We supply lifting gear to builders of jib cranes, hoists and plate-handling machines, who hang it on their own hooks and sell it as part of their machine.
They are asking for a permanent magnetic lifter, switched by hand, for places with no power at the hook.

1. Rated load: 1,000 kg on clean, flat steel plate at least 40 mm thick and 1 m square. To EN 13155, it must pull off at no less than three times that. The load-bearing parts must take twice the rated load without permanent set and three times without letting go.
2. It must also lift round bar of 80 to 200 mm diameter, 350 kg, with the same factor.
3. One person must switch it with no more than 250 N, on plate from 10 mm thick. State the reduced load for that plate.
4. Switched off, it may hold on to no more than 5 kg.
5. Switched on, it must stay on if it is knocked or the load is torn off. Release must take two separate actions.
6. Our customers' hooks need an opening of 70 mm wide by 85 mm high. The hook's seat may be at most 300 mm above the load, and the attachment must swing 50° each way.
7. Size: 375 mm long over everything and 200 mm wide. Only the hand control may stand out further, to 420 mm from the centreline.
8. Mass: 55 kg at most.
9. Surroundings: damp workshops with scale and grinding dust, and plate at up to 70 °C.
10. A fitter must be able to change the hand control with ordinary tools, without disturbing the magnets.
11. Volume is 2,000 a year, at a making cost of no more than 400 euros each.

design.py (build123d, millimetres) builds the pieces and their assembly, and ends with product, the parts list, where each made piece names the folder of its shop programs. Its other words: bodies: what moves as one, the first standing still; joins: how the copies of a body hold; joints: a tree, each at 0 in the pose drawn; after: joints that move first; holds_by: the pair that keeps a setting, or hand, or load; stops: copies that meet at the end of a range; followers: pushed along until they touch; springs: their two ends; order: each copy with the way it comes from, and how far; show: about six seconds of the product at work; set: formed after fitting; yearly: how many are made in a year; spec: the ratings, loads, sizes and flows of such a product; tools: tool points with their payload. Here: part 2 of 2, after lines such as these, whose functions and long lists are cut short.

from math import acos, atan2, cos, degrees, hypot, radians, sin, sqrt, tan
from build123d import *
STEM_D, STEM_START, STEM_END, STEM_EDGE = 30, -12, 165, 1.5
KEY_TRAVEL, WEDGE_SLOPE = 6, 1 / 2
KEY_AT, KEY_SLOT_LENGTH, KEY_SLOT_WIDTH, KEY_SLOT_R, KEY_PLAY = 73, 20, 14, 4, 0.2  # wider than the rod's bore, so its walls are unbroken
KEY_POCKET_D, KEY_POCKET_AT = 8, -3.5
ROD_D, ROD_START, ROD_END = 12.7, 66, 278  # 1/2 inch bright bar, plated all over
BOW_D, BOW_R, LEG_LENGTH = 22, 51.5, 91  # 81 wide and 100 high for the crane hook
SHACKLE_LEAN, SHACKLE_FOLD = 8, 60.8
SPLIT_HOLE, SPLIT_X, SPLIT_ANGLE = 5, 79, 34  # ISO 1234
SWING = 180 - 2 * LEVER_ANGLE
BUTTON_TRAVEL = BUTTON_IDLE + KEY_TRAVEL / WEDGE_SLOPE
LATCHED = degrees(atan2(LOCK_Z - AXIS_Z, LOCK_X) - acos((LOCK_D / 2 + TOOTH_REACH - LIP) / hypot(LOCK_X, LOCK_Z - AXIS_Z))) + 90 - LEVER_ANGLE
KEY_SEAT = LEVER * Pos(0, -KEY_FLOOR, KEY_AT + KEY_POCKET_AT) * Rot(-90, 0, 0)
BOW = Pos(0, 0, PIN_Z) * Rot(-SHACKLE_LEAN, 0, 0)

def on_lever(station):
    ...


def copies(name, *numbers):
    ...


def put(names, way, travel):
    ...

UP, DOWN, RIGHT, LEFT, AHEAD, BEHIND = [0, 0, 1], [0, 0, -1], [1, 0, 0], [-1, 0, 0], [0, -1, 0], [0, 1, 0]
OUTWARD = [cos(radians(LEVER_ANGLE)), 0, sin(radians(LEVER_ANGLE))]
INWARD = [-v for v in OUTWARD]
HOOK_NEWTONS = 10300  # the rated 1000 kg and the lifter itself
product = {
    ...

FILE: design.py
    "stops": [
        {"joint": "switch", "at": 0, "between": ["Lever stem-1", "Stop pin-1"]},
        {"joint": "switch", "at": SWING, "between": ["Lever stem-1", "Stop pin-2"]},
        {"joint": "button", "at": 0, "between": ["Push rod-1", "Retaining screw-1"]},
        {"joint": "button", "at": BUTTON_TRAVEL, "between": ["Push rod-1", "Retaining screw-1"]},
        {"joint": "shackle", "at": SHACKLE_LEAN - SHACKLE_FOLD, "between": ["Shackle-1", "Right cheek-1"]},
        {"joint": "shackle", "at": SHACKLE_LEAN + SHACKLE_FOLD, "between": ["Shackle-1", "Right cheek-1"]},
    ],
    "springs": [
        {"copy": "Spring-1", "from": ["rotor", on_lever(STEM_END)], "to": ["button", on_lever(ROD_END)]},
        {"copy": "Key spring-1", "from": ["rotor", list(KEY_SEAT.position)], "to": ["key", on_lever(KEY_AT + KEY_POCKET_AT)]},
    ],
    "order": [
        {"put": ["Right cheek-1"]},
        put(copies("Body dowel", 1, 2), LEFT, 20),
        put(["Separator-1", "Spacer-1", "Spacer-2"], LEFT, 40),
        put("Left cheek-1", LEFT, 40),  # the weldment is then stress relieved, milled, bored, ground and painted as one
        # North to the right cheek. The body stands on a steel keeper, so the slot draws them in; a brass bar keeps the cross pin's way clear
        *[put(block, UP, 80) for block in copies("Fixed magnet", 1, 2, 4, 3)],
        {"group": "right shoe", "steps": [{"put": ["Rotor shoe-1"]}, put("Dowel-1", AHEAD, 30), put("Dowel-4", BEHIND, 30)]},
        {"group": "left shoe", "steps": [{"put": ["Rotor shoe-2"]}, put("Dowel-2", AHEAD, 30), put("Dowel-3", BEHIND, 30)]},
        {"group": "rotor", "steps": [
            {"put": ["Rear flange-1"]},
            put("@right shoe", AHEAD, 30),
            put("@left shoe", AHEAD, 30),
            put("Hub shaft-1", AHEAD, 30),
            put(copies("Flange screw", 1, 2, 3, 4), AHEAD, 110),
            put(copies("Flange screw", 5, 6, 7, 8), BEHIND, 50),
            put(["Front bearing inner ring-1", "Front bearing outer ring-1"], AHEAD, 80),
            put(["Rear bearing inner ring-1", "Rear bearing outer ring-1"], BEHIND, 20),
            # North away from the lever's socket. The finished cage lies in a steel keeper
            *[put(block, UP, 80) for block in copies("Rotor magnet", 1, 2, 3, 4)],
        ]},
        # Both ends are open: the rotor goes in on a guide bar in its rear pivot and a feed screw in its hub, through a 0.1 brass sleeve that is then drawn out
        put("@rotor", AHEAD, 270),
        put("Front cover-1", AHEAD, 80),
        put(copies("Cover screw", 1, 2, 3, 4), AHEAD, 30),
        {"group": "rear end", "steps": [{"put": ["Rear cover-1"]}, put("Shim-1", AHEAD, 20)]},
        put("@rear end", BEHIND, 30),
        put(copies("Cover screw", 5, 6, 7, 8), BEHIND, 30),
        put(["Stop pin-1", "Stop pin-2", "Lock pin-1"], AHEAD, 50),
        {"group": "key", "steps": [{"put": ["Safety key-1"]}, put("Key spring-1", AHEAD, 20)]},
        {"group": "lever", "steps": [
            {"put": ["Lever stem-1"]},
            put("Handle tube-1", OUTWARD, 60),
            put("Grip-1", INWARD, 310),
            put("@key", BEHIND, 40),
            put("Push rod-1", OUTWARD, 300),  # with the key held anywhere from its rest position to fully in
            put("Retaining screw-1", BEHIND, 20),
            put("Spring-1", OUTWARD, 210),
            put("Button-1", OUTWARD, 100),
        ]},
        put("@lever", OUTWARD, 120),
        put("Hub screw-1", AHEAD, 30),
        put("Top plate-1", UP, 20),
        put(copies("Top screw", 1, 2, 3, 4), UP, 30),
        put("Label-1", AHEAD, 20),
        put("Shackle-1", UP, 80),
        put("Cross pin-1", LEFT, 180),
        put("Washer-1", RIGHT, 40),
        put("Split pin-1", [0, -sin(radians(SPLIT_ANGLE)), -cos(radians(SPLIT_ANGLE))], 70),
    ],
    "show": [
        {"move": {"shackle": SHACKLE_LEAN - SHACKLE_FOLD}, "seconds": 0.6},
        {"move": {"switch": SWING}, "seconds": 1.8},  # the key rides over the lock pin and snaps out behind it
        {"move": {"switch": LATCHED}, "seconds": 0.3},  # on thin plate or round bar the magnets turn the key back onto the lock pin
        {"move": {"shackle": SHACKLE_LEAN}, "seconds": 1},  # the crane takes the load
        {"move": {"switch": SWING}, "seconds": 0.3},
        {"move": {"button": BUTTON_TRAVEL}, "seconds": 0.3},
        {"move": {"switch": 0}, "seconds": 1.3},
        {"move": {"button": 0, "shackle": 0}, "seconds": 0.3},
    ],
    "tools": [{"on": "Right cheek-1", "at": [0, 0, 0], "payload_kg": 1000}],  # the load hangs on the rails of both cheeks
    "spec": {
        "grams": 50000,
        "loads": [
            {"on": "Shackle-1", "newtons": HOOK_NEWTONS, "way": list(Plane(BOW).z_dir), "at": list((BOW * Pos(0, 0, LEG_LENGTH + BOW_R - BOW_D / 2)).position)},
            {"joint": "switch", "newtons": 400},  # a hand's full force
            {"joint": "switch", "newton_metres": 120},  # the magnets, latched at ON with the load pulled off
        ],
        "work": [
            {"drive": "button", "by": "finger", "out": "key", "travel": KEY_TRAVEL, "newtons": 2},
            {"drive": "switch", "by": "arm", "out": "switch", "travel": SWING, "newtons": 42000},  # N mm, the magnets' peak on plate of 10
        ],
    },
}
